Subject: Low robot vacuum cleaner for our own label

We mould plastic parts for household appliances and want to sell a complete product: a simple robot vacuum cleaner for small flats with hard floors and short carpet. We plan 100,000 a year. Customers want one that goes under beds and sofas and needs no phone or setting up.

It must pass under furniture, so 85 mm of height is the limit. Its body may be 330 mm across, which is also the largest part our presses take. It should weigh no more than 1.8 kg. It runs at 14.4 V, like our test benches, and cleans for one hour at 12 W. We need 500 Pa of suction, room for 0.15 litres of dust, and emptying without turning the robot over. It should drive at 0.15 m/s or more, climb 8 mm door strips and rug edges, and sweep at least 10 mm beyond its widest side, along skirting boards.

It has to turn away from furniture at a touch of 4 N or less, and must never drive forward over a stair. Hair, grit and fluff are normal.

It charges from our regulated 19 V adapter, which has a 5.5 by 2.1 mm barrel plug. Our infrared remote should reach it from 3 m, whichever way the robot faces. It will be tested to IEC 60335-2-2.

Factory cost should stay under 30 euros, packing excluded. Final assembly is by hand, with screwdrivers and small presses. We can't solder on that line, so please plan for that.

Could you send us a design with your reasons, and tell us plainly where it is tight?

---

**What the numbers ask of the machine**

I allow 1.60 kg, or 15.7 N. With the battery in front, I estimate the centre of mass 31 mm ahead of the drive axle. The trailing caster's roller touches the floor 116 mm ahead of the axle, so it carries 15.7 × 31 / 116 = 4.2 N, and each drive wheel 5.8 N.

The hardest drive case is the 8 mm edge. A wheel of 31 mm radius then turns about a point √(31² − 23²) = 20.8 mm ahead of its axle. That takes 5.8 × 20.8 = 0.121 N·m per wheel. As a strength case, one wheel carries the whole robot.

**Fitting everything under 85 mm**

| Choice | Taken | Set aside, and why |
|---|---|---|
| Finding the way | Bump, turn, follow edges | A laser scanner: a turret of about 20 mm on a deck at 68 gives 88 mm, over the limit, and it strains the 30 euros |
| Pick-up | Two side brushes and a plain mouth | A driven brush roll: about 45 mm more length makes 342 mm, over 330, and adds a drive |
| Bin | Lifts out from above, over the mouth | A rear drawer: the space behind the wheels starts 56 mm behind the mouth, so dirt needs a long duct that can clog |
| Cells | Twelve NiMH AA cells | Lithium: lighter, but it needs a protection board. The mass limit has room; the price doesn't |
| Wheel drive | Moulded gears | Bought metal gearmotors: the buyer can mould gears, and price decides |

From nose to tail come caster, battery with the main board above it, bin, and fan. The wheels stand beside the bin. Their motors' tails end 62.5 mm from the centre plane, which limits the bin to 114 mm of width.

**Climbing an 8 mm edge**

The floor pan lies at 11 mm. Apart from the running gear, the bristles and the soft scraper, all that reaches down to 8 mm is ramped or dished: two runners beside the caster, the nozzle, the brush hubs and the tail skid. The runners lift the nose by about 3 mm before the trailing roller meets the edge, which leaves the small roller a step of about 5.

Each wheel sits on a trailing arm, which is also its gear case. It drops 20°, or 16 mm. A tension spring of 4.2 N acts 39.6 mm above the pivot, and the wheel lies 44 mm behind it, so the spring presses the tyre down with 4.2 × 39.6 / 44 = 3.8 N. The rest of the load passes from the arm's crown to a pad in the wheel housing, not through the horn that the spring pulls.

| Drive | Motor and reduction | Available | Needed |
|---|---|---|---|
| Wheel | 1.5 W, 6,500 rpm, 105:1 | 2.2 mN·m × 105 × 0.66 = 0.15 N·m | 0.121 N·m |
| Side brush | 0.6 W, 4,800 rpm, 30:1 | 1.2 mN·m × 30 × 0.73 = 0.026 N·m | about 0.02, estimated |
| Fan | 6 W, 12,000 rpm, direct | 4.8 mN·m | about 4, estimated |

Each gear mesh is taken at 90%. Three wheel stages of 4:1 would give 64:1 and only 0.10 N·m, so there are four. All gears have module 0.5, and both drives share the pinion and the first two compound gears.

The 4 mm axle runs in two sintered bushes. With the whole robot on one wheel, it sees 15.7 N × 10.1 mm / 6.0 mm³ = 26 MPa at the outer bush, and about as much at the thinner wheel seat.

**Moving dust with 6 watts**

The 57 mm impeller has a tip speed of 36 m/s. Half of ρu² is 770 Pa, a fair guess for a shut mouth. Air enters a 72 mm mouth, lifts a rubber flap and passes bin, mesh, pleated filter and fan. I expect about 3.4 l/s, which is 8 m/s up the 9 by 46 mm chimney and keeps grit moving.

Below the filter, the bin measures 71 × 107 × 28.5 mm. Less the chimney, that is 0.20 litres. The flap keeps dust in when the bin is lifted, and a rib on one end stops it from going in backwards.

**Furniture, stairs and the remote**

The bumper slides 3.5 mm on two posts. Two sprung arms push it out, and each works a switch. Together the springs press with 1.7 N at rest and 2.5 N at full travel. An apron reaches down to 11.5 mm, so higher edges count as furniture.

Four infrared sensors look down, one at the nose, one at the tail and one near each side, 129.5 mm from the centre. The nose sensor and the trailing caster lie on one line of travel, 129.5 − 98 = 31.5 mm apart. Just after reversing, the roller may still lie ahead of its swivel, at 110 mm; that leaves 19.5 mm in which to stop. Straight back, the tail sensor leads the drive wheels by 129.5 − 18 = 111.5 mm. A switch on each wheel housing also reports a dropped wheel.

A clear lens on the nose collects the remote's light from all round. It is the highest point, at 76 mm with its cap.

**Pieces for a moulding shop**

| Pieces | Material | Process, and what it asks |
|---|---|---|
| Chassis, shells, bumper, housings, gear cases, fan | ABS | Injection moulding; walls mostly 1.5 to 2 mm, drafted 0.5 to 1° |
| Bin, lens, window strip, button, lid hinges and cups | PC | Injection moulding; clear or tough |
| Gears | Acetal and PA6, alternating | Injection moulding; unlike plastics wear less on each other |
| Brush covers | PA6-GF30 | Injection moulding; carry motors and shaft bearings |
| Bumper arms, caster fork | Acetal | Injection moulding; slide without grease |
| Brush hubs | PP | Moulded round bought nylon tufts |
| Tyres | TPE | Moulded onto ABS hubs |
| Axles, caster stem | C10C steel | Cold heading, then knurling |
| Gaskets, flap, mesh | Foam, rubber, fabric | Die cutting |
| Scraper | EPDM | Extruded profile, cut to length |
| Springs | Spring and stainless steel | Coiling |

At 100,000 a year, moulds for nearly every piece pay. Motors, battery, switches, jack, latch, filter and screws are bought.

**Power and leads**

The pack holds 14.4 V × 1.3 Ah = 18.7 Wh. It charges at 0.25 A in about six hours. Resettable fuses guard pack and charger, and a rocker switch cuts all drives.

Motors, microswitches, jack and sensor boards are delivered with their leads attached, and the rocker switch's leads push onto its tabs. The battery plugs into a socket behind its door, and every other lead reaches the main board with a keyed plug, so the final line doesn't solder. Leads run beside the bin, outside the dusty air, with slack at the arms and bumper.

**Putting it together and looking after it**

Arms, brush covers with their motors, fan, caster and bin are built on the bench. The chassis takes sensors, nozzle and caster, then arms, housings and brush drives, then fan, bumper skirt and board. The finished top goes on with six screws from below. The bumper is plugged in, slid on and screwed to its skirt. Battery, door, brushes and bin come last.

The user pushes the lid to release it, swings it open by up to 100° and lifts the bin by its handle. Each brush comes off with one screw, and the battery lies behind a door with four.

**Check against the brief**

| Target | Verdict |
|---|---|
| 85 mm high | Met: 76 |
| 330 mm across | Met: 297, over window strip and rocker switch |
| 1.8 kg | Met by estimate: 1.60; weigh the first units |
| 14.4 V, 12 W, one hour | The hour is met by calculation: the nominal charge gives 18.7 / 12 = 1.56 h, and cells emptied this fast give about 90% of that, 1.4 h. The 12 W is missed: I reckon with 0.9 A running, or 14.4 × 0.9 = 13 W, so the fan must be pulsed lower |
| 500 Pa | To be tested |
| 0.15 litres, emptied upright | Met by volume: 0.20 up to the filter, emptied from above; suction with a full bin to be tested |
| 0.15 m/s | Met: 6,500 / 105 / 60 × π × 0.062 = 0.20 |
| 8 mm edges | Wheel torque met before friction; grip and the nozzle's slide over the edge to be tested |
| 10 mm sweep past the side | Met as drawn: 83 + 78 − 147 = 14; the reach of turning bristles has to be measured |
| Turns at 4 N | Springs take 2.5 head-on; switches, friction and slanting knocks to be tested, and the springs softened if it takes over 4 |
| Stairs | The nose sensor leads the caster by at least 19 mm, and the tail sensor the drive wheels by 111; stopping to be tested both ways |
| 19 V adapter, barrel plug | Plug met; at about 1.5 V a cell, a full pack needs 18 V, and an adapter 2% low gives 18.6. The charger's own drop must be worked out, and charging twelve cells to full from 19 V is to be tested |
| Remote from 3 m | To be tested |
| IEC 60335-2-2 | To be tested |
| Hard floors, short carpet, hair, grit, fluff | Mesh guards the filter, and felt the brush shafts; pick-up on both floors and hair round the axles to be tested |
| No phone or setting up | Met: a button starts it, and it has no radio |
| No soldering on the line | Met, as leads arrive attached or push on |
| Screwdrivers and small presses | Not enough for every joint: lid hinges, fan case and impeller are welded, lens and windows glued. Can your shop do this ahead of the final line? |
| 100,000 a year | The processes suit it; press and assembly hours have to be worked out |
| 30 euros | Not costed, which must be done before release; served by no scanner, NiMH cells, brushed motors and shared gears |

These are the tight spots, and what needs a test stays open:

- The hour decides the cells. AA cells of 0.85 Ah would miss it even when new, with 14.4 × 0.85 / 12 × 0.9 = 0.92 h. Those of 1.3 Ah leave a reserve for ageing, but cost and weigh a little more, and take longer to charge.
- If both wheels meet an 8 mm edge squarely, they need a grip of tan 42° = 0.9. The tread blocks must bite. A dusty strip may give less, so the climb has to be tested on one before release. If the tyres slip, they need a softer TPE or a deeper tread.
- The robot may only reverse over floor it has just crossed. Its encoders count a slipping wheel as travel, so without the tail sensor it could still back off a stair and fall on someone. An edge that lies more than about 40° askew can reach a wheel before the tail, and then that wheel's switch has to stop the robot. Backing toward a stair, squarely and askew, has to be tested before release.
- The mouth is narrow for the body and relies on the brushes to bring dirt inward.
- The remote works best from 10 to 20° above level.
- Without a map, some spots are cleaned twice and others missed.

design.py (build123d, millimetres) builds the pieces and their assembly, and ends with product, the parts list, where each made piece names the folder of its shop programs. Its other words: bodies: what moves as one, the first standing still; joins: how the copies of a body hold; joints: a tree, each at 0 in the pose drawn; stops: copies that meet at the end of a range; couples: gears, screws, belts and cables; followers: pushed along until they touch; rolls: how it runs on the floor; springs: their two ends; cables: drawn only; order: each copy with the way it comes from, and how far; show: about six seconds of the product at work; along: threaded on before the wire is fixed; limbs: a latch, tab or flap that bends as part of its piece; yearly: how many are made in a year; spec: the ratings, loads, sizes and flows of such a product; drives: what moves each axis. Part 1 of 4:

FILE: design.py
"""Slim suction-only robot vacuum cleaner. x forward, y left, z up; the origin lies on the floor under the centre."""

import math

from build123d import *


# Moulding and screws
WALL, THIN, RIB = 2, 1.5, 1.2
DRAFT, FINE_DRAFT, SHUT_OFF = 1, 0.5, 4  # the last where the halves of a mould shut on each other
BLEND, THIN_BLEND, RIB_BLEND = 1, 0.75, 0.5  # radii of inside corners: between walls, between thin walls, and at the roots of ribs and rims
PILOT, CLEAR, BOSS = 2.3, 3.3, 6.4  # for ST2.9 thread-forming screws
SMALL_PILOT, SMALL_CLEAR, SMALL_BOSS = 1.75, 2.6, 5.2  # for ST2.2 thread-forming screws
TINY_PILOT, TINY_BOSS = 1.3, 3.6  # for ST1.7 thread-forming screws
TIGHT, SNUG = 0.05, 0.03  # interference of steel pressed into plastic, and of thin pins in ABS
BOND = 0.1  # play of a seat that is solvent-bonded

# Body
SHOULDER_R, SHOULDER_Z = 144.5, 64
SEAM_R, SEAM_Z, SEAM_GAP = 145.8, 28, 0.3
RIM_R, RIM_INNER_R, RIM_Z = 137, 129.5, 69
PLATE_R, PLATE_Z = 131.3, 65.5
BAND_TOP, BAND_Z = SEAM_Z - SEAM_GAP, 19.5
END_X, END_SLANT, END_GAP = -7.5, 29, 8  # where rear wall and bumper end
DECK_R, DECK_Z = 124, 68
FLOOR_R, FLOOR_Z = 126, 11
FLOOR_TOP = FLOOR_Z + WALL
LIP_R, LIP_Z = 130.5, 17  # the chassis behind the bumper
SHELL_SCREWS, SHELL_SEAT = [(94.5, 81.5), (-72, 92), (-104, 62)], 52
DECK_SCREWS, DECK_SEAT = [(108, 32), (65, 96), (-88, 76)], 60.5
VENT_X, VENT_Y, VENT_PITCH, VENT_LENGTH, VENT_WIDTH, VENTS = -82, 50, 6.5, 26, 3, 5
WALL_RIBS = [100, 145, 168]  # angles of the ribs that centre the rear wall
SKID_Z = 8  # under the tail
RUNNER_Y, RUNNER_X, RUNNER_Z = 19.3, (93, 103.5, 106, 123.5), 4.5  # two runners lift the nose onto a sill, on either side of the caster

# Lid
LID_X, LID_R, LID_FRONT, LID_WALL, LID_GAP = -7.5, 91, 68.6, 1.8, 0.8
LID_DOME, LID_RAKE = 4, 14
LID_EDGE_Z = DECK_Z - LID_WALL
PANEL_Z, ARCH_X, ARCH_R = 74, -15, 1160
PANEL_HALF, PANEL_REAR, PANEL_CORNER = 37, -64, 8
PANEL_FOOT_HALF, PANEL_FOOT_REAR, PANEL_FOOT_CORNER, PANEL_DROP = 57, -78, 14, 4.8  # its slopes run on under the dome
BAR_X, BAR_LENGTH, BAR_WIDTH = 24.5, 62, 5.5
DECK_FRONT = 70
RECESS_Z = 64.5
HINGE_X, HINGE_Y, HINGE_Z, HINGE_R, HINGE_PIN, HINGE_PIN_LENGTH = 64.4, 31, 67.3, 1.9, 1.5, 13
HINGE_LENGTH, HINGE_WIDTH, HINGE_PLAY, HINGE_LUG = 34, 4, 0.3, 4.3
LID_OPEN, TOE, TOE_THICK = 100, (7, 11), 2.5  # the toe of each hinge link stops the open lid, from under the top shell
HINGE_ENTRY, TOE_SLOT = 3, (57, 77)  # the lid is laid in so far ahead of its place, and pushed back under its hooks
CUP_Z, CUP_POCKET_Z, CUP_SCREW_Y = 54.4, 53.6, 12.6  # a cup under each hinge holds its pin, and keeps dirt and drips off the main board
TROUGH_X, TROUGH_HALF, TROUGH_Z = 62, 57, 62.5  # the lid's front edge dips into it
LID_PAD_X = -4
LATCH_X, LATCH_SIZE, LATCH_Z, LATCH_PIVOT_Z = -64, (10, 9), 55, 60
STRIKER_D, STRIKER_Z = 2.4, 65.5

# Button, turret, window strip, switch and jack
BUTTON_X, BUTTON_SIZE, BEZEL_SIZE, BUTTON_TOP = 93.5, (30, 18), (34, 22), 68.3
BUTTON_STEM, BUTTON_FLANGE, BEZEL_FLANGE, TUB_Z = 4, 63.3, (37, 24), 58.5
BUTTON_PLAY, TACT_TRAVEL = 0.4, 0.25  # the play lies before the switch, and again between its end and the button's stops
BUTTON_TRAVEL = BUTTON_PLAY + TACT_TRAVEL
TURRET_X, TURRET_R, TURRET_Z, LENS_TOP, HEIGHT = 132.5, 10.3, 69.5, 74.8, 76
TURRET_NOTCH, LENS_SPIGOT_R, CAP_SPIGOT_R = 14.5, 7, 8.5
LENS_CONE, LENS_FLAT_R = 45, 3  # the slope and the floor of the lens's polished hollow
STRIP_R, STRIP_Z, STRIP_HEIGHT, STRIP_END_X, STRIP_BACK_R = 147.5, 54.3, 9.4, 16.5, 144.1
SWITCH_ANGLE, SWITCH_Z, SWITCH_CUT = -130, 39, (13.5, 8.5)
JACK_ANGLE, JACK_WIDTH, JACK_TOP, JACK_R = -119, 15, 40.5, 145.1

# Bumper
BUMPER_TRAVEL = 3.5
SKIRT_R, SKIRT_RELIEF_R, SKIRT_Z = 134.6, 141, 16
APRON_Z, APRON_ANGLE = 11.5, 68  # an upright lip under the skirt feels every edge that is too high to climb
BUMPER_BOSS_R, SKIRT_ANGLES, SKIRT_SEAT = 138.5, (42, 64), 52
GUIDE, GUIDE_D, TONGUE_Z, TONGUE_WIDTH = (103, 68), 6, 20, 13
GUIDE_PLAY = (0.15, 0.9)  # the left slot guides, and the right one takes up the scatter of the posts' pitch
ARM_PIVOT, ARM_REACH, ARM_Z, ARM_HEIGHT, ARM_THICK = (113, 27), 27, 22.5, 7.5, 2.4
PAD_X, ARM_SPRING_Y, ARM_SPRING_X, ARM_SPRING_D = 119, 47, 98.3, 5.5
ARM_NUB, BUMP_SWITCH = (-2, 12.5), (102.2, 35.4, 23.3)
EYE_ANGLES, EYE_PITCH, EYE_WIDTH, EYE_HEIGHT = (-30, 0, 30), 6.4, 4.8, 5.4  # emitter and receiver each have a hole of their own
EYE_BOARD_R, EYE_BOARD_ANGLE, EYE_BOARD_Z, EYE_SCREW_ANGLE = (127, 142), 37, 50, 15

# Drop sensors
POD_R, POD_ANGLE, POD_SIZE, POD_Z, POD_TOP = 129.5, 80.5, (14, 32), 8.5, 19
POD_FLAT, NOSE_POD_RISE = 10, 7.5  # the side pods' ends are ramps; the pod at the nose lies above the bumper's apron, and the one at the tail as high
POD_ROOM, POD_DIVIDER, POD_PITCH = (9, 17.6), 1.4, 5.8  # a black wall parts the emitter's chamber from the receiver's
DROP_BOARD_SIZE, DROP_BOARD_THICK, DROP_HOLE_Y = (10, 30), 1.2, 12

# Gears: spur, 20 degrees
MODULE, SHIFT, BACKLASH = 0.5, 0.3, 0.1
PINION, FIRST, SECOND, THIRD, OUTPUT = 12, 30, 36, 42, 48
GEAR_FACE, GEAR_LENGTH, GEAR_PLAY, GEAR_PIN = 3.6, 9.2, 0.15, 2
GEAR_STEP, THRUST_D = 0.6, 4  # thrust bosses hold the wheels so far off the walls, and the gates on their hubs run free
GEAR_HUB_R, AXLE_HUB_R = 3.8, 5.6
GEAR_ROOM = GEAR_LENGTH + 2 * GEAR_PLAY
CASE_WALL = 1.7

# Motors
MOTOR_D, MOTOR_SHAFT, MOTOR_BOSS, MOTOR_SCREW_R = 24.4, 2, 6, 8.5
WHEEL_MOTOR_LENGTH, BRUSH_MOTOR_LENGTH, FAN_MOTOR_D, FAN_MOTOR_LENGTH = 18.5, 12.3, 33, 23
SHAFT_REACH, FAN_SHAFT_REACH = 8, 10  # pinions and impeller are pressed on until the shaft meets the floor of their bore

# Wheels and suspension
WHEEL_X, WHEEL_Y, WHEEL_R, WHEEL_WIDTH = -18, 111, 31, 16
HUB_R, TREAD_DEPTH, TREAD_BLOCKS = 27, 1.4, 24
CASE_Y, WHEEL_TRAIN = 86, (35, -25, 45, -35)  # directions from the axle to each further gear
CASE_DEPTH = WALL + GEAR_ROOM
CASE_SCREWS = [(-16, 3), (22, -13.5), (56, 3)]
AXLE_D, AXLE_GEAR_D, AXLE_WHEEL_D, AXLE_SEAT = 4, 4.5, 3.6, 10.5
BUSH_D, BUSH_LENGTH = 8, 4
PIVOT_X, PIVOT_Z, PIVOT_D, PIVOT_PLAY, PIVOT_LENGTH, DROP_ANGLE = 26, 19, 3, 0.25, 30, 20  # the wheel drops 16
HORN_X, HORN_THICK, HORN_TOP, HORN_PEG_X = 36, 3, 61.4, 29.6
HOUSING = [(-54.8, 79.7), (44.8, 79.7), (44.8, 116), (24, 116), (17, 123.1), (-54.8, 123.1)]
HOUSING_WALL, HOUSING_TOP, ARCH_TOP, PARTITION_Y, PARTITION = 1.8, 55.5, 63, 103, 2.5
HOUSING_SCREWS, HOUSING_FOOT = [(-60, 90), (50, 106)], 3
SPRING_X, SPRING_Y, SPRING_Z, SPRING_D = -46, 91.6, 58.6, 5.5
HOOK_POST, HOOK_LIP = 3, 1.5
LIFT_SWITCH = (12.5, 100.9, HOUSING_TOP)  # behind the horn, which presses it in the last 2 of the drop

# Side brushes
BRUSH_AT, BRUSH_R, BRUSH_ARMS, BRUSH_ANGLE = (70, 83), 78, 3, -16
TUFT = [(20, 6.3, 3.6, 2.8), (30, 3.7, 5.5, 2.4), (42, 1.8, 9, 2), (55, 0.9, 12.5, 1.6), (67, 0.65, 15.5, 1.3), (77.5, 0.5, 18, 1.2)]  # as the floor bends it: radius, height, width, thickness
TUFT_ROOT, TUFT_D, TUFT_Z, TUFT_RAKE = 7, 3.4, 8.7, 20  # it leaves the hub raked downward: unbent, its tip would lie 15 under the floor
BRUSH_HUB_R, BRUSH_HUB_Z, BRUSH_HUB_TOP, BRUSH_RECESS_Z = 13, 5.8, 13.6, 14.6  # the hub turns in a recess of the floor
BRUSH_HEX, BRUSH_SHAFT, BRUSH_HEX_Z = 5, 7, 9.4
BRUSH_TRAIN, BRUSH_COVER_Z = (-55, -120, 180), 27.6
BRUSH_SCREWS = [(51.2, 76), (83, 92), (84, 58.3)]

# Caster
CASTER_X, CASTER_WELL_R, CASTER_ROOF, CASTER_TOP = 104, 18, 29.5, 40
ROLLER_R, ROLLER_WIDTH, TRAIL, FORK_Z, STEM_D = 10, 14.4, 6, 21.5, 4

# Air path
# The fan draws about 3.4 l/s: 7 m/s under the nozzle's lip, and 8 m/s up the chimney.
MOUTH_X, MOUTH, THROAT, MOUTH_Z, NOZZLE_SCREW_Y = 7, (11, 72), (10, 48), 5, 41
NOZZLE_SOLE, NOZZLE_RAMP = (13.4, 89), 12.4  # it slopes up all round by 23 degrees, and rides over strips and rug edges
SCRAPER_X, SCRAPER_LENGTH, SCRAPER_THICK = -10, 84, 1.2
BIN_X, BIN_SIZE, BIN_CORNER, BIN_Z, BIN_LEDGE, BIN_TOP = -14, (78, 114), 9, 15, 45, 62
BIN_KEY_X, BIN_KEY = 27, 4  # a rib on the left end only: the wrong way round, the bin stands 10 high and the lid stays open
CHIMNEY, CHIMNEY_TOP = (9, 46), 33
FLAP_SIZE, FLAP_CORNER, FLAP_THICK, FLAP_PEGS, FLAP_PEG_D = (21, 52), 3, 0.5, (30.4, 15), 3
FLAP_ROOT, FLAP_OPEN = 28, 40
WELL_TOP, WELL_PLAY, FINGER, FINGER_Z = 50, 0.7, (44, 18), 52.4
FILTER_X, FILTER_SIZE, FILTER_HEIGHT, FILTER_Z, PLEATS = -4.6, (50, 102), 10, 46.4, 36
MESH_THICK, FILTER_TAB_TOP = 0.3, 61.2
COVER_THICK, COVER_Z, CLIP_X, CLIP_WIDTH, CATCH_Z, CATCH = 1.6, 63.4, 11, 8, 55.2, 1.4
CLIP_PLAY, CLIP_STOP = 0.4, 2.6  # ribs between the cover's clips keep it over the rim
HANDLE_REACH, HANDLE_Y, HANDLE_BAR, HANDLE_Z, HANDLE_PIN_LENGTH = 30, 30, (4, 2.6), 68.4, 8
OUTLET_SIZE, OUTLET_Z, OUTLET_POST, GRILLE_X, GRILLE_BAR, GASKET_WEB, FAN_GASKET_WEB = (88, 7), 56, 15, -55.15, 1.6, 3, 2.5
FAN_X, SCROLL_Z, SCROLL_TOP, DUCT_TOP = -102, 37, 50.5, 62
VOLUTE_R, VOLUTE_STEP, EYE_R, EYE_GAP = 32, 2.6, 13, 0.4
IMPELLER_R, IMPELLER_Z, BLADE_HEIGHT, BLADES = 28.5, SCROLL_Z + 4.2, 6, 9
FAN_SCREWS, GROMMET_D, GROMMET_LIP, FAN_SLEEVE = [(-13, 38), (-14, -40), (21, -42.5)], 6, 1.5, 4

# Battery and main board
PACK_SIZE, PACK_X, PACK_HEIGHT, BAY_TOP = (50.5, 87), 54.3, 29, 43
BAY_SIZE = (PACK_SIZE[0] + 2.1, PACK_SIZE[1] + 2.6)
DOOR_SCREWS, DOOR_THICK, DOOR_LAP = [(44.5, 49), (44.5, -49), (84.8, 30.7), (95.4, -26)], 1.6, 1.4
POCKET_AT, POCKET_SIZE, POCKET_TOP = (83.8, -29), (14.6, 30), 33  # for the battery's plug, with a finger's room on each side, where its lead lies
SOCKET_AT, SOCKET_SIZE, SOCKET_Z, PLUG_GRIP = (86.4, POCKET_AT[1]), (5.6, 9), (27, 38.5), 7
LEAD_GUIDE = (-30, 71)
BOARD_X, BOARD_SIZE, BOARD_Z, BOARD_THICK = 67, (74, 120), 49, 1.6
BOARD_SCREWS = [(34.5, 53.5), (90, 49)]
TACT_HEIGHT, LAMPS, BUZZER = 4.3, [(BUTTON_X - 9, 0), (BUTTON_X + 8, 0)], (39, 24)
PLUG_PITCH, FINE_PLUG_PITCH, PLUG_Z = 2, 1.25, BOARD_Z + BOARD_THICK + 2.4  # JST PH and JST GH sockets, entered from the side
SIDE_PLUGS = {"rear": 44.5, "wheel": 59, "brush": 71.5, "drop": 80, "tail": 89}  # x, along both side edges; the last on the left only
FRONT_PLUGS = {"bump": 39, "bumper": 19, "battery": -18, "drop": -29.5}  # y, along the front edge
EYE_PLUG_ANGLE, DROP_PADS_Y = 15, 6.8
DROP_POLES = ("GND", "DROP", "EMIT")  # black, white, red: along x on the sensor's board, and in the same order in its socket

BOTTOM = (Align.CENTER, Align.CENTER, Align.MIN)
CUT, KEEP = Mode.SUBTRACT, Mode.INTERSECT
CENTRE = [(0, 0)]


def tan(degrees):
    return math.tan(math.radians(degrees))


def polar(radius, angle, about=(0, 0)):
    return about[0] + radius * math.cos(math.radians(angle)), about[1] + radius * math.sin(math.radians(angle))


def pairs(places):
    """Each place on the left, and its twin on the right."""
    return [(x, side * y) for side in (1, -1) for x, y in places]


def grown(size, by):
    return size[0] + 2 * by, size[1] + 2 * by


def wall_r(z):
    """Radius of the outer wall at a height."""
    return SEAM_R + (SHOULDER_R - SEAM_R) * (z - SEAM_Z) / (SHOULDER_Z - SEAM_Z)


def arch_z(x):
    """Height of the lid's panel."""
    return PANEL_Z - ARCH_R + math.sqrt(ARCH_R**2 - (x - ARCH_X) ** 2)


def gear_centres(start, directions, wheels):
    """From the output shaft back to the motor: each wheel meshes with the pinion on the next shaft."""
    centres = [start]
    for direction, teeth in zip(directions, wheels):
        centres.append(polar(MODULE * (teeth + PINION) / 2, direction, centres[-1]))
    return centres


WHEEL_GEARS, BRUSH_GEARS = (OUTPUT, THIRD, SECOND, FIRST), (OUTPUT, SECOND, FIRST)
WHEEL_SHAFTS = gear_centres((0, 0), WHEEL_TRAIN, WHEEL_GEARS)
BRUSH_SHAFTS = gear_centres(BRUSH_AT, BRUSH_TRAIN, BRUSH_GEARS)
WHEEL_MOTOR_SCREWS = [polar(MOTOR_SCREW_R, WHEEL_TRAIN[-1] + turn, WHEEL_SHAFTS[-1]) for turn in (90, -90)]
BRUSH_MOTOR_SCREWS = [polar(MOTOR_SCREW_R, BRUSH_TRAIN[-1] + turn, BRUSH_SHAFTS[-1]) for turn in (90, -90)]
FAN_MOTOR_SCREWS = pairs([(0, MOTOR_SCREW_R)])
CASE_PIVOT = (PIVOT_X - WHEEL_X, PIVOT_Z - WHEEL_R)
BRUSH_PIN_Z = BRUSH_COVER_Z - 12  # the foot of the side brushes' gear pins
SKIRT_SCREWS = pairs([polar(BUMPER_BOSS_R, angle) for angle in SKIRT_ANGLES])
EYE_SCREWS = pairs([polar(BUMPER_BOSS_R, EYE_SCREW_ANGLE)])
FAN_POSTS = [(FAN_X + x, y) for x, y in FAN_SCREWS]
POD_ANGLES = (0, POD_ANGLE, -POD_ANGLE, 180)
PODS = [Rot(0, 0, angle) * Pos(POD_R, 0, 0 if angle % 180 else NOSE_POD_RISE) for angle in POD_ANGLES]
CHAMBER, CHAMBER_Y = (POD_ROOM[0], (POD_ROOM[1] - POD_DIVIDER) / 2), (POD_ROOM[1] + POD_DIVIDER) / 4
CUP_SCREWS = pairs([(HINGE_X, HINGE_Y + way * CUP_SCREW_Y) for way in (1, -1)])
SWITCH_PEG = 3.25  # half the hole pitch of a 13 x 6 microswitch
SWITCH_PLACE = Rot(0, 0, SWITCH_ANGLE) * Pos(wall_r(SWITCH_Z), 0, SWITCH_Z) * Rot(0, 88, 0) * Rot(0, 0, 90)


# Outlines


def rounded(size, radius, places=CENTRE):
    with BuildSketch() as outline:
        with Locations(*places):
            RectangleRounded(*size, radius) if radius else Rectangle(*size)
    return outline.sketch


def oval(size, places=CENTRE):
    with BuildSketch() as outline:
        with Locations(*places):
            SlotOverall(max(size), min(size), rotation=0 if size[0] > size[1] else 90)
    return outline.sketch


def figure(points):
    """A polygon; a third number rounds that corner."""
    with BuildSketch() as outline:
        Polygon(*[point[:2] for point in points], align=None)
        for x, y, radius in (point for point in points if len(point) == 3):
            fillet(outline.vertices().sort_by_distance((x, y, 0))[0], radius)
    return outline.sketch


def belt(circles, grow=0):
    """The outline round circles (centre, radius), listed anticlockwise."""
    circles = [(centre, radius + grow) for centre, radius in circles]
    normals = [math.degrees(math.atan2(b[1] - a[1], b[0] - a[0]) - math.acos((ra - rb) / math.dist(a, b))) for (a, ra), (b, rb) in zip(circles, circles[1:] + circles[:1])]
    with BuildSketch() as outline:
        with BuildLine():
            for k, (centre, radius) in enumerate(circles):
                after, after_radius = circles[(k + 1) % len(circles)]
                CenterArc(centre, radius, normals[k - 1], (normals[k] - normals[k - 1]) % 360)
                Line(polar(radius, normals[k], centre), polar(after_radius, normals[k], after))
        make_face()
    return outline.sketch


def rear_half(shift=0):
    """All that lies behind the slanted ends of the rear wall."""
    end = [(END_X + shift + (SEAM_R - y) * tan(END_SLANT), y) for y in (160, 115)]
    return figure([(-160, -160), *[(x, -y) for x, y in end], *end[::-1], (-160, 160)])


def lid_outline(grow, front):
    with BuildSketch() as outline:
        with Locations((LID_X, 0)):
            Circle(LID_R + grow)
        with Locations((front, 0)):
            Rectangle(LID_R, 3 * LID_R, align=(Align.MIN, Align.CENTER), mode=CUT)
    return outline.sketch


def housing_outline(inset, side=1):
    with BuildSketch() as outline:
        add(figure([(x, side * y, 4) for x, y in HOUSING[::side]]))
        if inset:
            offset(amount=-inset)
    return outline.sketch


def room_radius(teeth):
    return MODULE * (teeth + 2) / 2 + 0.6


def case_outline(grow):
    axle, third, _, first, motor = WHEEL_SHAFTS
    return belt([(axle, room_radius(OUTPUT)), (motor, MOTOR_SCREW_R + 2.7), (first, room_radius(FIRST)), (third, room_radius(THIRD))], grow)


def brush_case_outline(grow, side=1):
    radii = [*map(room_radius, BRUSH_GEARS), MOTOR_SCREW_R + 2.7]
    return belt([((x, side * y), radius) for (x, y), radius in zip(BRUSH_SHAFTS, radii)][::-side], grow)


def door_outline(grow):
    with BuildSketch() as outline:
        add(rounded(grown(BAY_SIZE, DOOR_LAP + grow), 4 + grow, [(PACK_X, 0)]))
        add(rounded(grown(POCKET_SIZE, 0.8 + grow), 4.3 + grow, [POCKET_AT]))
        with Locations(*DOOR_SCREWS):
            Circle(4 + grow)
    return outline.sketch


def gear_outline(teeth):
    """Involute teeth, the first along +x. Pinions are shifted out and wheels in; the wheels give the backlash."""
    shift, thinning = (SHIFT, 0) if teeth == PINION else (-SHIFT, BACKLASH)
    pitch = MODULE * teeth / 2
    base, root, tip = pitch * math.cos(math.radians(20)), pitch + MODULE * (shift - 1.25), pitch + MODULE * (shift + 1)
    start = base if base > root + 0.2 else root

    def involute(radius):
        pressure = math.acos(min(base / radius, 1))
        return math.tan(pressure) - pressure

    def half(radius):
        return math.degrees((MODULE * (math.pi / 2 + 2 * shift * tan(20)) - thinning) / (2 * pitch) + involute(pitch) - involute(radius))

    with BuildSketch() as outline:
        with BuildLine():
            for turn in (360 * k / teeth for k in range(teeth)):
                for way in (1, -1):
                    ThreePointArc(*[polar(radius, turn + way * half(radius)) for radius in (start, (start + tip) / 2, tip)])
                    if start > root:
                        Line(polar(root, turn + way * half(root)), polar(start, turn + way * half(start)))
                Line(polar(tip, turn - half(tip)), polar(tip, turn + half(tip)))
                Line(polar(root, turn + half(root)), polar(root, turn + 360 / teeth - half(root)))
        make_face()
    return outline.sketch


# Features: each adds to, or cuts from, the part that is being built


def edges_at(part, z):
    return part.edges().filter_by(lambda edge: all(abs((edge @ t).Z - z) < 0.001 for t in (0, 0.5, 1)))


def uprights(part, z, places, within=0.5):
    """The edges that rise through the height z, near places."""
    rising = part.edges().filter_by(lambda edge: ((edge @ 0).Z - z) * ((edge @ 1).Z - z) < 0)
    return rising.filter_by(lambda edge: any(math.dist(place, tuple(edge @ 0.5)[:2]) < within for place in places))


def blended(feature, z0, z1, root=0, end=0):
    """Flares a feature's foot at z0 with the radius root, and rounds its end at z1 with the radius end."""
    with BuildPart() as body:
        add(feature)
        if end:
            fillet(edges_at(body, z1), end)
        if root:
            with Locations((0, 0, z0 - math.copysign(WALL / 2, z1 - z0))):
                ground = Box(4 * SEAM_R, 4 * SEAM_R, WALL)
            fillet(edges_at(body, z0).filter_by(lambda edge: edge.length < 3 * SEAM_R), root)
            add(ground, mode=CUT)
    return body.part


def prism(outline, z0, z1, draft=DRAFT, mode=Mode.ADD, root=0, end=0):
    """Extrudes an outline from z0 to z1; the draft narrows it toward z1. root and end are the radii at z0 and at z1."""
    faces = [Pos(0, 0, z0) * (face if (face.normal_at().Z > 0) == (z1 > z0) else -face) for face in outline.faces()]
    if root or end:
        add([blended(extrude(face, abs(z1 - z0), taper=draft, mode=Mode.PRIVATE), z0, z1, root, end) for face in faces], mode=mode)
    else:
        extrude(faces, abs(z1 - z0), taper=draft, mode=mode)


def across(outline, y0, y1, mode=Mode.ADD):
    """Extrudes an outline in x and z from y0 to y1."""
    extrude((Plane.XZ.offset(-y0) * outline).faces(), y1 - y0, dir=(0, 1, 0), mode=mode)


def turn(profile, about=(0, 0), mode=Mode.ADD):
    """Revolves a profile of (radius, z) about an upright axis."""
    revolve((Pos(*about) * Plane.XZ.location * figure(profile)).faces(), Axis((*about, 0), (0, 0, 1)), mode=mode)


def bosses(places, d, z0, z1, draft=DRAFT, mode=Mode.ADD, root=0, end=0):
    """Round bosses from their root at z0 to z1, where they are d across."""
    length, radius = abs(z1 - z0), d / 2
    if root or end:
        with BuildPart(mode=Mode.PRIVATE) as plain:
            bosses(CENTRE, d, z0, z1, draft)
        boss = blended(plain.part, z0, z1, root, end)
        add([Pos(x, y) * boss for x, y in places], mode=mode)
        return
    with Locations(*[Location((x, y, z0), (0 if z1 > z0 else 180, 0, 0)) for x, y in places]):
        if draft:
            Cone(radius + length * tan(draft), radius, length, align=BOTTOM, mode=mode)
        else:
            Cylinder(radius, length, align=BOTTOM, mode=mode)


def holes(places, d, z0, z1, draft=0, end=0):
    """Cored holes from their mouth at z0 to z1, where they are d across."""
    bosses(places, d, z0, z1, draft, CUT, end=end)


def lead_ins(places, d, z, way):
    """Chamfers the mouths of holes that run from z in the direction way."""
    holes(places, d, z, z + 0.35 * way, 45)


def bush_seat(d, z, depth):
    """A press seat from z to z + depth: a tapered mouth, then 2.8 without draft."""
    straight = z + depth - math.copysign(2.8, depth)
    holes(CENTRE, d - TIGHT, z, straight, 8)
    holes(CENTRE, d - TIGHT, straight, z + depth)


def ribs(lines, thick, z0, z1, draft=FINE_DRAFT, mode=Mode.ADD, root=0):
    """Straight ribs between pairs of points."""
    with BuildSketch() as outline:
        for a, b in lines:
            with Locations(Location(((a[0] + b[0]) / 2, (a[1] + b[1]) / 2), math.degrees(math.atan2(b[1] - a[1], b[0] - a[0])))):
                Rectangle(math.dist(a, b), thick)
    prism(outline.sketch, z0, z1, draft, mode, root)


def cross_hole(x, z, d, y0, y1, mode=CUT):
    with Locations(Location((x, (y0 + y1) / 2, z), (90, 0, 0))):
        Cylinder(d / 2, abs(y1 - y0), mode=mode)


def mirrored(part):
    with BuildPart() as twin:
        add(mirror(part, about=Plane.XZ, mode=Mode.PRIVATE))
    return twin.part


# Top shell, deck and lid

WALL_OUTSIDE = [(SEAM_R, SEAM_Z), (SHOULDER_R, SHOULDER_Z, 1), (RIM_R, RIM_Z, 1), (RIM_INNER_R, RIM_Z, 0.5)]
WALL_INSIDE = [(RIM_INNER_R + WALL, RIM_Z - WALL), (RIM_R - 0.6, RIM_Z - WALL), (SHOULDER_R - WALL, SHOULDER_Z - 1.1, 1), (SEAM_R - WALL, SEAM_Z)]
WELL_SIZE, WELL_CORNER = grown(BIN_SIZE, WELL_PLAY), BIN_CORNER + WELL_PLAY


def finger_outline(grow):
    """Room for the clips of the bin's cover, and on the left for the bin's key."""
    with BuildSketch() as outline:
        add(rounded(grown((FINGER[0], BIN_SIZE[1] + 2 * FINGER[1]), grow), 6 + grow, [(BIN_X, 0)]))
        add(rounded(grown((16, 2 * BIN_KEY + 3), grow), 1.5 + grow, [(BIN_X + BIN_KEY_X - 5.5, BIN_SIZE[1] / 2)]))
    return outline.sketch


def hook_mouth():
    """The room for the hinge pin under a hook, open downward and forward."""
    bore = HINGE_PIN / 2 + 0.1
    return figure([(HINGE_X - bore, TROUGH_Z - 2), (HINGE_X + 3, TROUGH_Z - 2), (HINGE_X + 3, HINGE_Z + bore), (HINGE_X - bore, HINGE_Z + bore, bore)])


def hinge_lugs():
    """Each link lies between two hooks. For each hook: the y of its face at the link, and the way from there along y."""
    return [(side * HINGE_Y + way * (HINGE_WIDTH / 2 + HINGE_PLAY), way) for side in (1, -1) for way in (1, -1)]


def hinge_windows():
    """They free the hooks' undersides, and let the saddles of the hinge cups through."""
    return rounded((9, 2 * (HINGE_LUG + HINGE_PLAY) + HINGE_WIDTH + 2), 0, pairs([(HINGE_X - 0.9, HINGE_Y)]))


def make_top_shell():
    under, recess_under = PLATE_Z - WALL, RECESS_Z - WALL
    well, button, latch = [(BIN_X, 0)], [(BUTTON_X, 0)], [(LATCH_X, 0)]
    with BuildPart() as shell:
        # rear wall with its hollow rim, closed at both ends
        turn([(PLATE_R + WALL, SEAM_Z), *WALL_OUTSIDE, (RIM_INNER_R - 0.15, under), (PLATE_R, under)])
        prism(rear_half(), SEAM_Z, RIM_Z + 1, FINE_DRAFT, KEEP)
        with BuildPart(mode=CUT) as hollow:
            turn([(DECK_R, SEAM_Z), (DECK_R, under), (RIM_INNER_R + WALL - 0.1, under), (*WALL_INSIDE[0], RIB_BLEND), *WALL_INSIDE[1:]])
            prism(rear_half(-2.3), SEAM_Z, RIM_Z, FINE_DRAFT, KEEP)
            fillet(uprights(hollow, SWITCH_Z, pairs([(END_X, SEAM_R - WALL)]), 2 * WALL), BLEND)
        bosses(CENTRE, 2 * PLATE_R, under, PLATE_Z, 0)
        fillet(edges_at(shell, PLATE_Z).filter_by(GeomType.CIRCLE).filter_by(lambda edge: edge.radius < RIM_INNER_R), RIB_BLEND)
        # under the plate: bin collar, finger recesses, hinge trough, button tub and screw seats
        prism(lid_outline(WALL + LID_GAP, DECK_FRONT + WALL), under, recess_under, 0)
        prism(rounded(grown(WELL_SIZE, WALL), WELL_CORNER + WALL, well), recess_under, WELL_TOP + 0.5, root=BLEND)
        prism(finger_outline(WALL), recess_under, FINGER_Z - 1.8, root=BLEND, end=WALL)
        trough = (DECK_FRONT + 0.5 - TROUGH_X, 2 * TROUGH_HALF)
        trough_at = [(TROUGH_X + trough[0] / 2, 0)]
        prism(rounded(grown(trough, 1.8), 2.5, trough_at), under, TROUGH_Z - 1.8)
        prism(oval(grown(BEZEL_SIZE, 1.6), button), under, TUB_Z - THIN, end=THIN + BLEND)
        prism(oval(grown(BEZEL_SIZE, 3.2), button), under, recess_under, 0)
        bosses(button, BUTTON_STEM + 3.2, TUB_Z - THIN, TUB_Z - 2.8)
        bosses(pairs(DECK_SCREWS), SMALL_BOSS + 3.4, under, DECK_SEAT - THIN, root=BLEND)
        bosses(pairs(SHELL_SCREWS), BOSS - 0.4, under, SHELL_SEAT, root=BLEND)
        holes(pairs(SHELL_SCREWS), PILOT, SHELL_SEAT, under)
        holes(pairs(DECK_SCREWS), SMALL_BOSS + 0.4, PLATE_Z, DECK_SEAT, DRAFT)
        holes(pairs(DECK_SCREWS), SMALL_CLEAR, DECK_SEAT, DECK_SEAT - THIN)
        # recess for the lid, and the opening of the bin well
        prism(lid_outline(LID_GAP, DECK_FRONT), PLATE_Z, RECESS_Z, 0, CUT)
        prism(finger_outline(0), RECESS_Z, FINGER_Z, mode=CUT, end=BLEND)
        prism(rounded(grown(WELL_SIZE, 0.25), WELL_CORNER, well), RECESS_Z, WELL_TOP, mode=CUT)
        prism(rounded((8, OUTLET_SIZE[0] + 10), 0, [(GRILLE_X, 0)]), WELL_TOP, recess_under, 3, CUT)
        front = BIN_X + BIN_SIZE[0] / 2  # two ramped ribs hold the bin back against the fan's gasket
        for y in (40, -40):
            across(figure([(front - 0.05, WELL_TOP + 0.5), (front + 1.5, WELL_TOP + 0.5), (front + 1.5, RECESS_Z), (front + 1, RECESS_Z), (front + 0.1, RECESS_Z - 5)]), y - RIB / 2, y + RIB / 2)
        prism(rounded(grown(LATCH_SIZE, 0.1), 0, latch), RECESS_Z, recess_under, 0, CUT)
        prism(rounded(trough, 0.8, trough_at), PLATE_Z, TROUGH_Z, 0, CUT)
        # slots for the toes, hooks over the hinge pins, and bosses for the cups that shut them from below
        prism(rounded((TOE_SLOT[1] - TOE_SLOT[0], HINGE_WIDTH + 2 * HINGE_PLAY), 0, pairs([(sum(TOE_SLOT) / 2, HINGE_Y)])), TROUGH_Z - 1.8, PLATE_Z, 0, CUT)
        nose, top = HINGE_X + 0.7, HINGE_Z + HINGE_R
        hook = figure([(HINGE_X - 22, RECESS_Z), (nose, RECESS_Z), (nose, top, 0.4), (HINGE_X - 8, top, 4)])
        for y, way in hinge_lugs():
            across(hook, *sorted((y, y + way * HINGE_LUG)))
            across(hook_mouth(), *sorted((y, y + way * HINGE_LUG)), CUT)
        prism(hinge_windows(), TROUGH_Z - 1.8, HINGE_Z - 0.3, 3, CUT)
        bosses(CUP_SCREWS, SMALL_BOSS - 0.4, TROUGH_Z - 1.8, CUP_Z + WALL)
        holes(CUP_SCREWS, SMALL_PILOT, CUP_Z + WALL, TROUGH_Z - 0.9)
        # button tub with its guide, two lamp holes and two stops
        prism(oval(grown(BEZEL_SIZE, 1.7), button), PLATE_Z, RECESS_Z, 0, CUT)
        prism(oval(grown(BEZEL_SIZE, -0.3), button), RECESS_Z, TUB_Z, mode=CUT, end=BLEND)
        ribs([((BUTTON_X, side * 8.5), (BUTTON_X, side * 11)) for side in (1, -1)], RIB, TUB_Z, BUTTON_FLANGE - BUTTON_TRAVEL - BUTTON_PLAY)
        holes(button, BUTTON_STEM + 0.3, TUB_Z, TUB_Z - 3)
        holes(LAMPS, 5, TUB_Z, TUB_Z - THIN)
        holes([(TURRET_X, 0)], 14, under, PLATE_Z)  # light from the turret
        # jack notch and switch cut-out
        prism(Rot(0, 0, JACK_ANGLE) * rounded((10, JACK_WIDTH + 0.8), 0, [(SEAM_R, 0)]), SEAM_Z, JACK_TOP + 0.05, mode=CUT)
        with Locations(Rot(0, 0, SWITCH_ANGLE) * Pos(SEAM_R, 0, SWITCH_Z)):
            Box(10, *SWITCH_CUT, mode=CUT)
    return shell.part


def make_deck():
    with BuildPart() as deck:
        with BuildSketch(Plane.XY.offset(PLATE_Z)) as outline:
            Circle(DECK_R)
            with Locations((TURRET_X, 0)):
                Circle(TURRET_NOTCH, mode=CUT)
            fillet(outline.vertices().filter_by(lambda corner: corner.X > 0 and abs(corner.Y) > 1), 3)
            add(lid_outline(LID_GAP, DECK_FRONT), mode=CUT)
            add(oval(grown(BEZEL_SIZE, 0.15), [(BUTTON_X, 0)]), mode=CUT)
        extrude(amount=DECK_Z - PLATE_Z)
        fillet(deck.edges().group_by(Axis.Z)[-1], 0.5)
        bosses(pairs(DECK_SCREWS), SMALL_BOSS - 0.2, PLATE_Z, DECK_SEAT)
        holes(pairs(DECK_SCREWS), SMALL_PILOT, DECK_SEAT, PLATE_Z + 0.7)
    return deck.part


def panel_edge(half, rear, corner, drop):
    """The face within one edge of the lid's raised panel, which is arched from front to back."""
    with BuildPart() as slab:
        prism(figure([(rear, half, corner), (rear, -half, corner), (LID_R, -half), (LID_R, half)]), WELL_TOP, HEIGHT, 0)
        with Locations(Location((ARCH_X, 0, PANEL_Z - drop - ARCH_R), (90, 0, 0))):
            Cylinder(ARCH_R, 2 * LID_R, mode=KEEP)
    return slab.faces().sort_by(Axis.Z)[-1]


def lid_body(inset):
    """The domed lid with its raised panel, lowered by inset."""
    top = panel_edge(PANEL_HALF, PANEL_REAR, PANEL_CORNER, inset)
    foot = panel_edge(PANEL_FOOT_HALF, PANEL_FOOT_REAR, PANEL_FOOT_CORNER, inset + PANEL_DROP)
    slopes = Shell.make_loft([foot.outer_wire(), top.outer_wire()], ruled=True)
    reach, front = LID_R + inset, LID_FRONT - inset
    with BuildPart() as body:
        with BuildSketch(Plane.XZ):
            with BuildLine():
                RadiusArc((LID_X, DECK_Z + LID_DOME - inset), (LID_X + LID_R, DECK_Z - inset), (LID_R**2 + LID_DOME**2) / (2 * LID_DOME))
                Polyline((LID_X + LID_R, DECK_Z - inset), (LID_X + LID_R, WELL_TOP), (LID_X, WELL_TOP), (LID_X, DECK_Z + LID_DOME - inset))
            make_face()
        revolve(axis=Axis((LID_X, 0, 0), (0, 0, 1)))
        add(Solid(Shell([top, foot, *slopes.faces()])).fix())
        bosses([(LID_X, 0)], 2 * (LID_R - 1.6 * inset), WELL_TOP, HEIGHT, 0, KEEP)
        rake = [(front + (LID_EDGE_Z - z) * tan(LID_RAKE), z) for z in (LID_EDGE_Z - inset / 2, HEIGHT)]
        across(figure([(-2 * reach, rake[0][1]), *rake, (-2 * reach, HEIGHT)]), -reach - 1, reach + 1, KEEP)
    return body.part


def make_lid():
    with BuildPart() as lid:
        add(lid_body(0))
        add(lid_body(LID_WALL), mode=CUT)
        prism(oval((BAR_WIDTH + 0.2, BAR_LENGTH + 0.2), [(BAR_X, 0)]), HEIGHT, DECK_Z, 0, CUT)
        for side in (1, -1):  # its front corners are eased by 0.9 to swing clear of the deck
            prism(figure([polar(radius, side * angle, (LID_X, 0)) for radius, angle in ((LID_R + 0.1, 44), (LID_R + 5, 38), (LID_R - 0.8, 32))]), LID_EDGE_Z, HEIGHT, 0, CUT)
        # socket for the striker, and ribs that place the hinges
        under = arch_z(LATCH_X) - LID_WALL
        bosses([(LATCH_X, 0)], STRIKER_D + 2.4, under + 0.6, under - 2.2)
        holes([(LATCH_X, 0)], STRIKER_D + BOND, under - 2.2, under + 0.4)
        under = arch_z(HINGE_X - HINGE_LENGTH) - LID_WALL
        ribs([((HINGE_X - HINGE_LENGTH + 1, y + way * 0.4), (HINGE_X - HINGE_LENGTH + 9, y + way * 0.4)) for y, way in hinge_lugs()], RIB, under + 0.5, under - 2, 0)
    return lid.part


def make_lid_bar():
    """Lies across the lid's panel; z = 0 is the panel's underside."""
    with BuildPart() as bar:
        prism(oval((BAR_WIDTH, BAR_LENGTH)), 0, LID_WALL + 0.15, 0)
        fillet(bar.edges().group_by(Axis.Z)[-1], 0.3)
        prism(oval((BAR_WIDTH + 4, BAR_LENGTH + 4)), 0, -1, 0)  # welding flange
    return bar.part


def make_lid_hinge():
    """A flat link under the lid, with its pin on z. Its toe stops the open lid, and bears more than it takes to tip the robot."""
    top = [(x, arch_z(HINGE_X + x) - LID_WALL - HINGE_Z) for x in (HINGE_R - 0.2, -HINGE_LENGTH / 3, -2 * HINGE_LENGTH / 3, -HINGE_LENGTH)]
    seat = RECESS_Z - WALL - HINGE_Z
    root, tip, heel = (tuple((Rot(0, 0, LID_OPEN) * Pos(-reach, z)).position)[:2] for reach, z in ((TOE[0], seat), (TOE[1], seat), (TOE[1], seat - TOE_THICK)))
    with BuildPart() as hinge:
        outline = [(*top[0], 0.5), *top[1:], (-HINGE_LENGTH, top[-1][1] - 2), (-7, -2.4), (-1.5, -5.4), (*root, 0.3), (*tip, 0.3), (*heel, 1), (9, -3.2, 1.5), (HINGE_R, -1.5, 0.5)]
        prism(figure(outline), -HINGE_WIDTH / 2, HINGE_WIDTH / 2, 0)
        holes(CENTRE, HINGE_PIN - SNUG / 2, -HINGE_WIDTH / 2, HINGE_WIDTH / 2)
        for way in (1, -1):
            lead_ins(CENTRE, HINGE_PIN - SNUG / 2, way * HINGE_WIDTH / 2, -way)
    return hinge.part


def cup_room(grow):
    """The inside of a hinge cup: a tray under the window and the slot, and a pocket in which the toe swings."""
    length, middle, sweep = TOE_SLOT[1] + 2 - (HINGE_X - TOE[1] - 3), (TOE_SLOT[1] + 2 + HINGE_X - TOE[1] - 3) / 2, HINGE_Z - CUP_POCKET_Z
    with BuildPart() as room:
        prism(rounded(grown((length, 16), grow), 1 + grow, [(middle, 0)]), TROUGH_Z - 1.9, CUP_Z + THIN - grow)
        with BuildPart():
            prism(rounded(grown((length - 2, HINGE_WIDTH + 2 * HINGE_PLAY), grow), 0, [(middle, 0)]), CUP_Z + THIN, CUP_POCKET_Z - 2, FINE_DRAFT)
            cross_hole(HINGE_X, HINGE_Z, 2 * (sweep + grow), -HINGE_WIDTH - grow, HINGE_WIDTH + grow, KEEP)
    return room.part


SADDLE_THROAT = (HINGE_X - 2.2, TROUGH_Z - 1.5)  # the front edge of the open lid swings into it


def make_hinge_cup():
    """Screwed under the top shell: its two saddles reach under the hinge pin from behind, and shut the hooks."""
    bore, screws, floor = HINGE_PIN / 2 + 0.1, pairs([(HINGE_X, CUP_SCREW_Y)]), CUP_Z + THIN
    (throat_x, throat_z), front, under = SADDLE_THROAT, HINGE_X + HINGE_R, HINGE_Z - HINGE_R
    inner, outer = HINGE_WIDTH / 2 + HINGE_PLAY + 0.1, HINGE_WIDTH / 2 + HINGE_LUG
    saddle = figure([(throat_x - 2.7, floor), (front + 0.1, floor), (front, throat_z), (throat_x, throat_z + 0.1), (throat_x, under, 0.4), (front, under, HINGE_R - 0.1), (front, HINGE_Z + 0.5), (HINGE_X + bore, HINGE_Z + 0.5),
                     (HINGE_X + bore, HINGE_Z - bore, bore - 0.05), (HINGE_X - 0.4, HINGE_Z - bore), (HINGE_X - 0.9, HINGE_Z - 0.4), (throat_x - 2.4, HINGE_Z - 0.4, 0.5)])
    with BuildPart() as cup:
        add(cup_room(THIN))
        prism(oval((7, 2 * CUP_SCREW_Y + 7), [(HINGE_X, 0)]), CUP_Z + WALL, CUP_Z, 0)
        add(cup_room(0), mode=CUT)
        for way in (1, -1):
            with BuildPart():
                across(saddle, *sorted((way * inner, way * outer)))
                prism(rounded((12, outer - inner), 0, [(HINGE_X, way * (inner + outer) / 2)]), floor, HINGE_Z + 1, FINE_DRAFT, KEEP)
        prism(rounded((4, 1.1), 0, pairs([(HINGE_X - 1.4, (inner + outer) / 2)])), CUP_Z, throat_z - THIN, mode=CUT)
        holes(screws, SMALL_CLEAR, CUP_Z, CUP_Z + WALL)
    return cup.part


def make_button():
    under = BUTTON_TOP - THIN
    with BuildPart() as button:
        prism(oval(BUTTON_SIZE), RECESS_Z, BUTTON_TOP)
        fillet(button.edges().group_by(Axis.Z)[-1], 0.5)
        prism(oval(grown(BUTTON_SIZE, 1.2)), RECESS_Z, BUTTON_FLANGE, 0)  # flange
        prism(oval(grown(BUTTON_SIZE, -THIN)), BUTTON_FLANGE, under, mode=CUT, end=THIN_BLEND)
        with BuildSketch() as stem:  # a cross, so that the face doesn't sink
            Rectangle(BUTTON_STEM, RIB)
            Rectangle(RIB, BUTTON_STEM)
        prism(stem.sketch, under, BOARD_Z + BOARD_THICK + TACT_HEIGHT + BUTTON_PLAY, FINE_DRAFT)
        with BuildSketch(Plane.XY.offset(BUTTON_TOP)):  # moulded on-off relief
            Circle(5.2)
            Circle(4.2, mode=CUT)
            with Locations((4, 0)):
                Rectangle(5, 4, mode=CUT)
                Rectangle(5, 1)
        extrude(amount=-0.2, mode=CUT)
    return button.part


def make_button_bezel():
    with BuildPart() as bezel:
        prism(oval(BEZEL_SIZE), PLATE_Z, BUTTON_TOP)
        prism(oval(BEZEL_FLANGE), RECESS_Z, PLATE_Z, 0)  # trapped under the deck; its straight sides leave room for the gate
        prism(oval(grown(BUTTON_SIZE, 0.3)), RECESS_Z, BUTTON_TOP, mode=CUT)
        chamfer(bezel.edges().group_by(Axis.Z)[-1], 0.4)
    return bezel.part


# Bumper


def strip_nose(grow):
    """Keeps what lies ahead of the window strip's round ends."""
    height = STRIP_HEIGHT + 0.3 + 2 * grow
    across(oval((2 * STRIP_R, height), [(STRIP_END_X - grow + STRIP_R, STRIP_Z)]), -STRIP_R - 5, STRIP_R + 5, KEEP)


def make_bumper():
    flange_z, turret = PLATE_Z + 0.5, [(TURRET_X, 0)]
    with BuildPart() as bumper:
        bosses(turret, 2 * TURRET_R, SHOULDER_Z, TURRET_Z)
        turn([(DECK_R - 5, SHOULDER_Z), (SHOULDER_R - 3.5, SHOULDER_Z), (SHOULDER_R - 4, flange_z), (DECK_R - 5, flange_z)], mode=CUT)
        turn([*WALL_OUTSIDE, (RIM_INNER_R - 0.1, flange_z), (RIM_INNER_R + WALL - 0.1, flange_z), *WALL_INSIDE])
        prism(rear_half(END_GAP + 0.4), RIM_Z + 1, SEAM_Z - 1, FINE_DRAFT, CUT)
        holes(turret, 2 * LENS_SPIGOT_R + BOND, TURRET_Z, SHOULDER_Z)
        lead_ins(turret, 2 * LENS_SPIGOT_R + BOND, TURRET_Z, -1)
        with BuildPart(mode=CUT):  # recess for the window strip
            half = STRIP_HEIGHT / 2 + 0.1
            turn([(STRIP_BACK_R, STRIP_Z - half), (STRIP_R, STRIP_Z - half - 0.35), (STRIP_R, STRIP_Z + half + 0.35), (STRIP_BACK_R + 0.1, STRIP_Z + half)])
            strip_nose(0.35)
        # infrared eyes: a wall between emitter and receiver runs from the strip back to their leads
        with Locations(*[(x, y + way * EYE_PITCH / 2, STRIP_Z) for x, y in (polar(SHOULDER_R - THIN, angle) for angle in EYE_ANGLES) for way in (1, -1)]):
            Box(16, EYE_WIDTH, EYE_HEIGHT, mode=CUT)
        with BuildPart():
            ribs([(polar(EYE_BOARD_R[1] - 6.5, angle), polar(SHOULDER_R - 1, angle)) for angle in EYE_ANGLES], RIB + 0.2, RIM_Z, EYE_BOARD_Z + BOARD_THICK + 0.1)
            turn([(DECK_R, SEAM_Z), (SEAM_R, SEAM_Z), (SHOULDER_R - 0.5, SHOULDER_Z - 1), (RIM_R - 0.3, RIM_Z - 1), (DECK_R, RIM_Z - 1)], mode=KEEP)
            holes(turret, 2 * LENS_SPIGOT_R + BOND, TURRET_Z, STRIP_Z + EYE_HEIGHT)
        # bosses for the skirt and the sensor board, tied to the wall
        for places, seat in ((SKIRT_SCREWS, SKIRT_SEAT), (EYE_SCREWS, EYE_BOARD_Z + BOARD_THICK)):
            with BuildPart():
                bosses(places, SMALL_BOSS - 0.2, RIM_Z, seat, FINE_DRAFT)
                ribs([((x, y), (x * (SHOULDER_R - 1) / BUMPER_BOSS_R, y * (SHOULDER_R - 1) / BUMPER_BOSS_R)) for x, y in places], RIB + 0.2, RIM_Z, seat + 1)
                turn([(DECK_R, SEAM_Z), (SEAM_R, SEAM_Z), (SHOULDER_R - 0.5, SHOULDER_Z - 1), (RIM_R - 0.3, RIM_Z - 1), (DECK_R, RIM_Z - 1)], mode=KEEP)
            holes(places, SMALL_PILOT - 0.2, seat, SHOULDER_Z + THIN, FINE_DRAFT)
        # under a hard knock two ribs meet the edge of the top shell, and relieve the tongues
        ribs([((math.sqrt(PLATE_R**2 - y**2) + BUMPER_TRAVEL + 0.4, y), (x - 1.5, y)) for x, y in EYE_SCREWS], RIB + 0.2, RIM_Z - 1, SHOULDER_Z - 1)
    return bumper.part


def make_window_strip():
    half = STRIP_HEIGHT / 2
    with BuildPart() as strip:
        turn([(STRIP_BACK_R + 0.05, STRIP_Z - half), (STRIP_R, STRIP_Z - half), (STRIP_R - 0.15, STRIP_Z + half, 0.7), (STRIP_BACK_R + 0.15, STRIP_Z + half)])
        strip_nose(0)
    return strip.part


def make_receiver_lens():
    """Its conical hollow throws infrared light from all round down onto the receiver."""
    foot, floor, seat = PLATE_Z + 0.7, TURRET_Z + 0.2, LENS_TOP - 1.8
    mouth = LENS_FLAT_R + (seat - floor) / math.tan(math.radians(LENS_CONE))
    with BuildPart() as lens:
        turn([(0, foot + 2), (LENS_SPIGOT_R - 1.6, foot + 2), (LENS_SPIGOT_R - THIN, foot), (LENS_SPIGOT_R - 0.3, foot), (LENS_SPIGOT_R, foot + 0.4), (LENS_SPIGOT_R, TURRET_Z),
              (TURRET_R, TURRET_Z), (TURRET_R - 0.1, LENS_TOP), (CAP_SPIGOT_R, LENS_TOP), (CAP_SPIGOT_R, seat), (mouth, seat), (LENS_FLAT_R, floor), (0, floor)])
    return lens.part


def make_receiver_cap():
    spigot = CAP_SPIGOT_R - BOND / 2
    with BuildPart() as cap:
        turn([(0, LENS_TOP), (spigot - RIB, LENS_TOP), (spigot - RIB, LENS_TOP - 1.6), (spigot - 0.3, LENS_TOP - 1.6), (spigot, LENS_TOP - 1.3), (spigot, LENS_TOP), (TURRET_R, LENS_TOP), (TURRET_R, HEIGHT, 0.5), (0, HEIGHT)])
    return cap.part

def make_bumper_skirt():
    inner, tongue_top, rib_top = SEAM_R - WALL - 0.2, TONGUE_Z + WALL, SEAM_Z + 1
    x, y = GUIDE
    with BuildPart() as skirt:
        turn([(SKIRT_R, SKIRT_Z), (SKIRT_RELIEF_R, SKIRT_Z), (SEAM_R - 0.2, BAND_Z, 1), (SEAM_R, BAND_TOP), (inner, BAND_TOP), (inner - 0.1, SEAM_Z + 1.5),
              (inner - 1, SEAM_Z + 1.5), (inner - 1.2, BAND_Z + 0.3), (SKIRT_RELIEF_R - 0.6, SKIRT_Z + 1.8), (SKIRT_R, SKIRT_Z + 1.8)])
        prism(rear_half(END_GAP), SKIRT_Z - 1, SEAM_Z + 2, FINE_DRAFT, CUT)
        with BuildPart():  # the apron
            turn([(SKIRT_R, SKIRT_Z), (SKIRT_R + 0.1, APRON_Z), (SKIRT_R + 1.6, APRON_Z, 0.5), (SKIRT_R + 1.8, SKIRT_Z, RIB_BLEND), (SKIRT_R + 3, SKIRT_Z), (SKIRT_R + 3, SKIRT_Z + 1), (SKIRT_R, SKIRT_Z + 1)])
            prism(figure([(0, 0), polar(3 * SEAM_R, -APRON_ANGLE), polar(3 * SEAM_R, APRON_ANGLE)]), SKIRT_Z + 1, APRON_Z, DRAFT, KEEP)
        for angle in POD_ANGLES[:3]:  # room round the drop sensors
            prism(Rot(0, 0, angle) * rounded((20, POD_SIZE[1] + (11 if angle else 5)), 5, [(SKIRT_RELIEF_R - 11, 0)]), APRON_Z, SEAM_Z, FINE_DRAFT, CUT)
        # two slotted and ribbed tongues, each with the pad that a bumper arm presses on
        low, high, pad = y - TONGUE_WIDTH / 2, y + TONGUE_WIDTH / 2, ARM_PIVOT[1] + ARM_REACH - 5
        for side in (1, -1):
            with BuildPart():
                prism(figure([(x - 6.5, side * low, 6), (PAD_X, side * low), (PAD_X, side * pad), (SEAM_R, side * pad), (SEAM_R, side * high), (x - 6.5, side * high, 6)]), TONGUE_Z - BLEND, tongue_top, 0)
                block = [(x - 0.5, low), (PAD_X, low), (PAD_X, pad), (SEAM_R, pad), (SEAM_R, high), (x - 0.5, high)]
                prism(figure([(u, side * v) for u, v in block[::side]]), tongue_top, rib_top, FINE_DRAFT)
                with BuildSketch() as pockets:  # they leave the pad and three ribs standing
                    for start, middle, width in ((x - 10, y, TONGUE_WIDTH - 2 * THIN + 0.2), (PAD_X + WALL, low - 3.2, 6.4), (PAD_X + WALL, pad, 9.4)):
                        with Locations((start, side * middle)):
                            Rectangle(SEAM_R, width, align=(Align.MIN, Align.CENTER))
                    Circle(inner - 1.3, mode=KEEP)
                    fillet(pockets.vertices(), BLEND)
                prism(pockets.sketch, rib_top, tongue_top, FINE_DRAFT, CUT, end=RIB_BLEND)
                web_y = pad - 1  # a web ties the tongue to the flange, so that the ring has no notch between them
                ribs([((math.sqrt(SKIRT_R**2 - (web_y - THIN) ** 2), side * web_y), (SEAM_R, side * web_y))], 2 * THIN, SKIRT_Z + 1.8, tongue_top)
                bosses(CENTRE, 2 * inner - 0.6, SKIRT_Z, SKIRT_SEAT, 0, KEEP)
            with BuildPart(mode=CUT):  # its underside, which blends into the wall
                prism(rounded((54, high - pad + 2), 0, [(PAD_X - 4, side * (high + pad) / 2)]), APRON_Z, TONGUE_Z, 3)
                bosses(CENTRE, 2 * (inner - 1.1), APRON_Z, TONGUE_Z, mode=KEEP, end=THIN_BLEND)
        for side, play in zip((1, -1), GUIDE_PLAY):
            prism(oval((GUIDE_D + BUMPER_TRAVEL + 0.1, GUIDE_D + play), [(x + BUMPER_TRAVEL / 2, side * y)]), TONGUE_Z, tongue_top, 0, CUT)
        bosses(SKIRT_SCREWS, 7, SKIRT_Z + 1, SKIRT_SEAT, FINE_DRAFT)  # screw wells
        ribs([(polar(BUMPER_BOSS_R, side * angle), polar(inner - 0.6, side * angle)) for angle in SKIRT_ANGLES for side in (1, -1)], 5.6, SKIRT_Z + 2, SEAM_Z + 1.5)
        holes(SKIRT_SCREWS, 4.7, APRON_Z, SKIRT_SEAT - THIN, FINE_DRAFT)
        holes(SKIRT_SCREWS, SMALL_CLEAR, SKIRT_SEAT - THIN, SKIRT_SEAT)
    return skirt.part


def make_left_bumper_arm():
    """Pivots on z. Its nose pushes the bumper out, its peg takes the spring and its nub works the switch."""
    nose = (PAD_X - ARM_PIVOT[0] - 1.5, ARM_REACH)
    with BuildPart() as arm:
        with BuildSketch() as outline:
            Circle(GUIDE_D / 2 + 1.8)
            Rectangle(ARM_THICK, ARM_REACH + 1.5, align=(Align.CENTER, Align.MIN))
            SlotCenterPoint((nose[0] / 2 + 0.25, ARM_REACH), nose, 3)
            SlotCenterPoint((ARM_NUB[0] / 2 - 0.25, ARM_NUB[1]), ARM_NUB, 2.8)
        for z in (0, ARM_HEIGHT):
            prism(outline.sketch, ARM_HEIGHT / 2, z, FINE_DRAFT)
        with Locations(Location((0, ARM_SPRING_Y - ARM_PIVOT[1], ARM_HEIGHT / 2), (0, -90, 0))):
            Cone(2, 1.4, 4, align=BOTTOM)
        holes(CENTRE, GUIDE_D + 0.15, 0, ARM_HEIGHT, FINE_DRAFT)
    return arm.part


def make_right_bumper_arm():
    return mirrored(make_left_bumper_arm())


# Chassis


def tub(inset, top):
    """The chassis as a solid dish: full behind, cut back in front to give the bumper room."""
    low = FLOOR_Z + inset
    with BuildPart() as dish:
        turn([(0, low), (FLOOR_R - inset / 4, low), (SEAM_R - 0.2 - inset, BAND_Z + 0.65 * inset, 1), (SEAM_R - inset, top), (0, top)])
        prism(rear_half(-1.15 * inset), top, FLOOR_Z - 1, FINE_DRAFT, KEEP)
        turn([(0, low), (FLOOR_R - 1 - inset / 4, low), (LIP_R - 0.1 - inset, low + 3 - inset / 2, BLEND), (LIP_R - inset, LIP_Z if not inset else top), (0, LIP_Z if not inset else top)])
    return dish.part


def columns(places, top):
    """Tall screw posts, cored from below."""
    bosses(places, BOSS + 0.4, FLOOR_TOP, top, root=BLEND)
    holes(places, 3.8, FLOOR_Z, top - 11.5, DRAFT)
    holes(places, PILOT, top, top - 10)


def pod(ramped):
    """The block that carries a drop sensor."""
    half = POD_SIZE[1] / 2
    with BuildPart() as block:
        prism(oval(POD_SIZE), *((POD_TOP, POD_Z) if ramped else (POD_Z, POD_TOP)))
        if ramped:
            extrude((Plane.YZ * figure([(-POD_FLAT, POD_Z), (POD_FLAT, POD_Z), (half, FLOOR_Z + 0.5), (half, POD_TOP), (-half, POD_TOP), (-half, FLOOR_Z + 0.5)])).faces(), POD_SIZE[0], both=True, mode=KEEP)
    return block.part


def pod_hollows():
    """Two chambers, each with a ledge for its window, and the holes for the board's screws."""
    with BuildPart() as hollows:
        prism(rounded(CHAMBER, 1, pairs([(0, CHAMBER_Y)])), POD_TOP, POD_Z + 1, FINE_DRAFT)
        prism(rounded((CHAMBER[0] - 2, CHAMBER[1] - 1.4), 0.6, pairs([(0, CHAMBER_Y - 0.4)])), POD_Z, POD_Z + 1, 0)
        bosses(pairs([(3.6, 11.4), (-3.6, 11.4)]), 2, POD_TOP, FLOOR_Z + 1)
        bosses(pairs([(0, DROP_HOLE_Y)]), SMALL_PILOT, POD_TOP, FLOOR_Z + 1, 0)
    return hollows.part
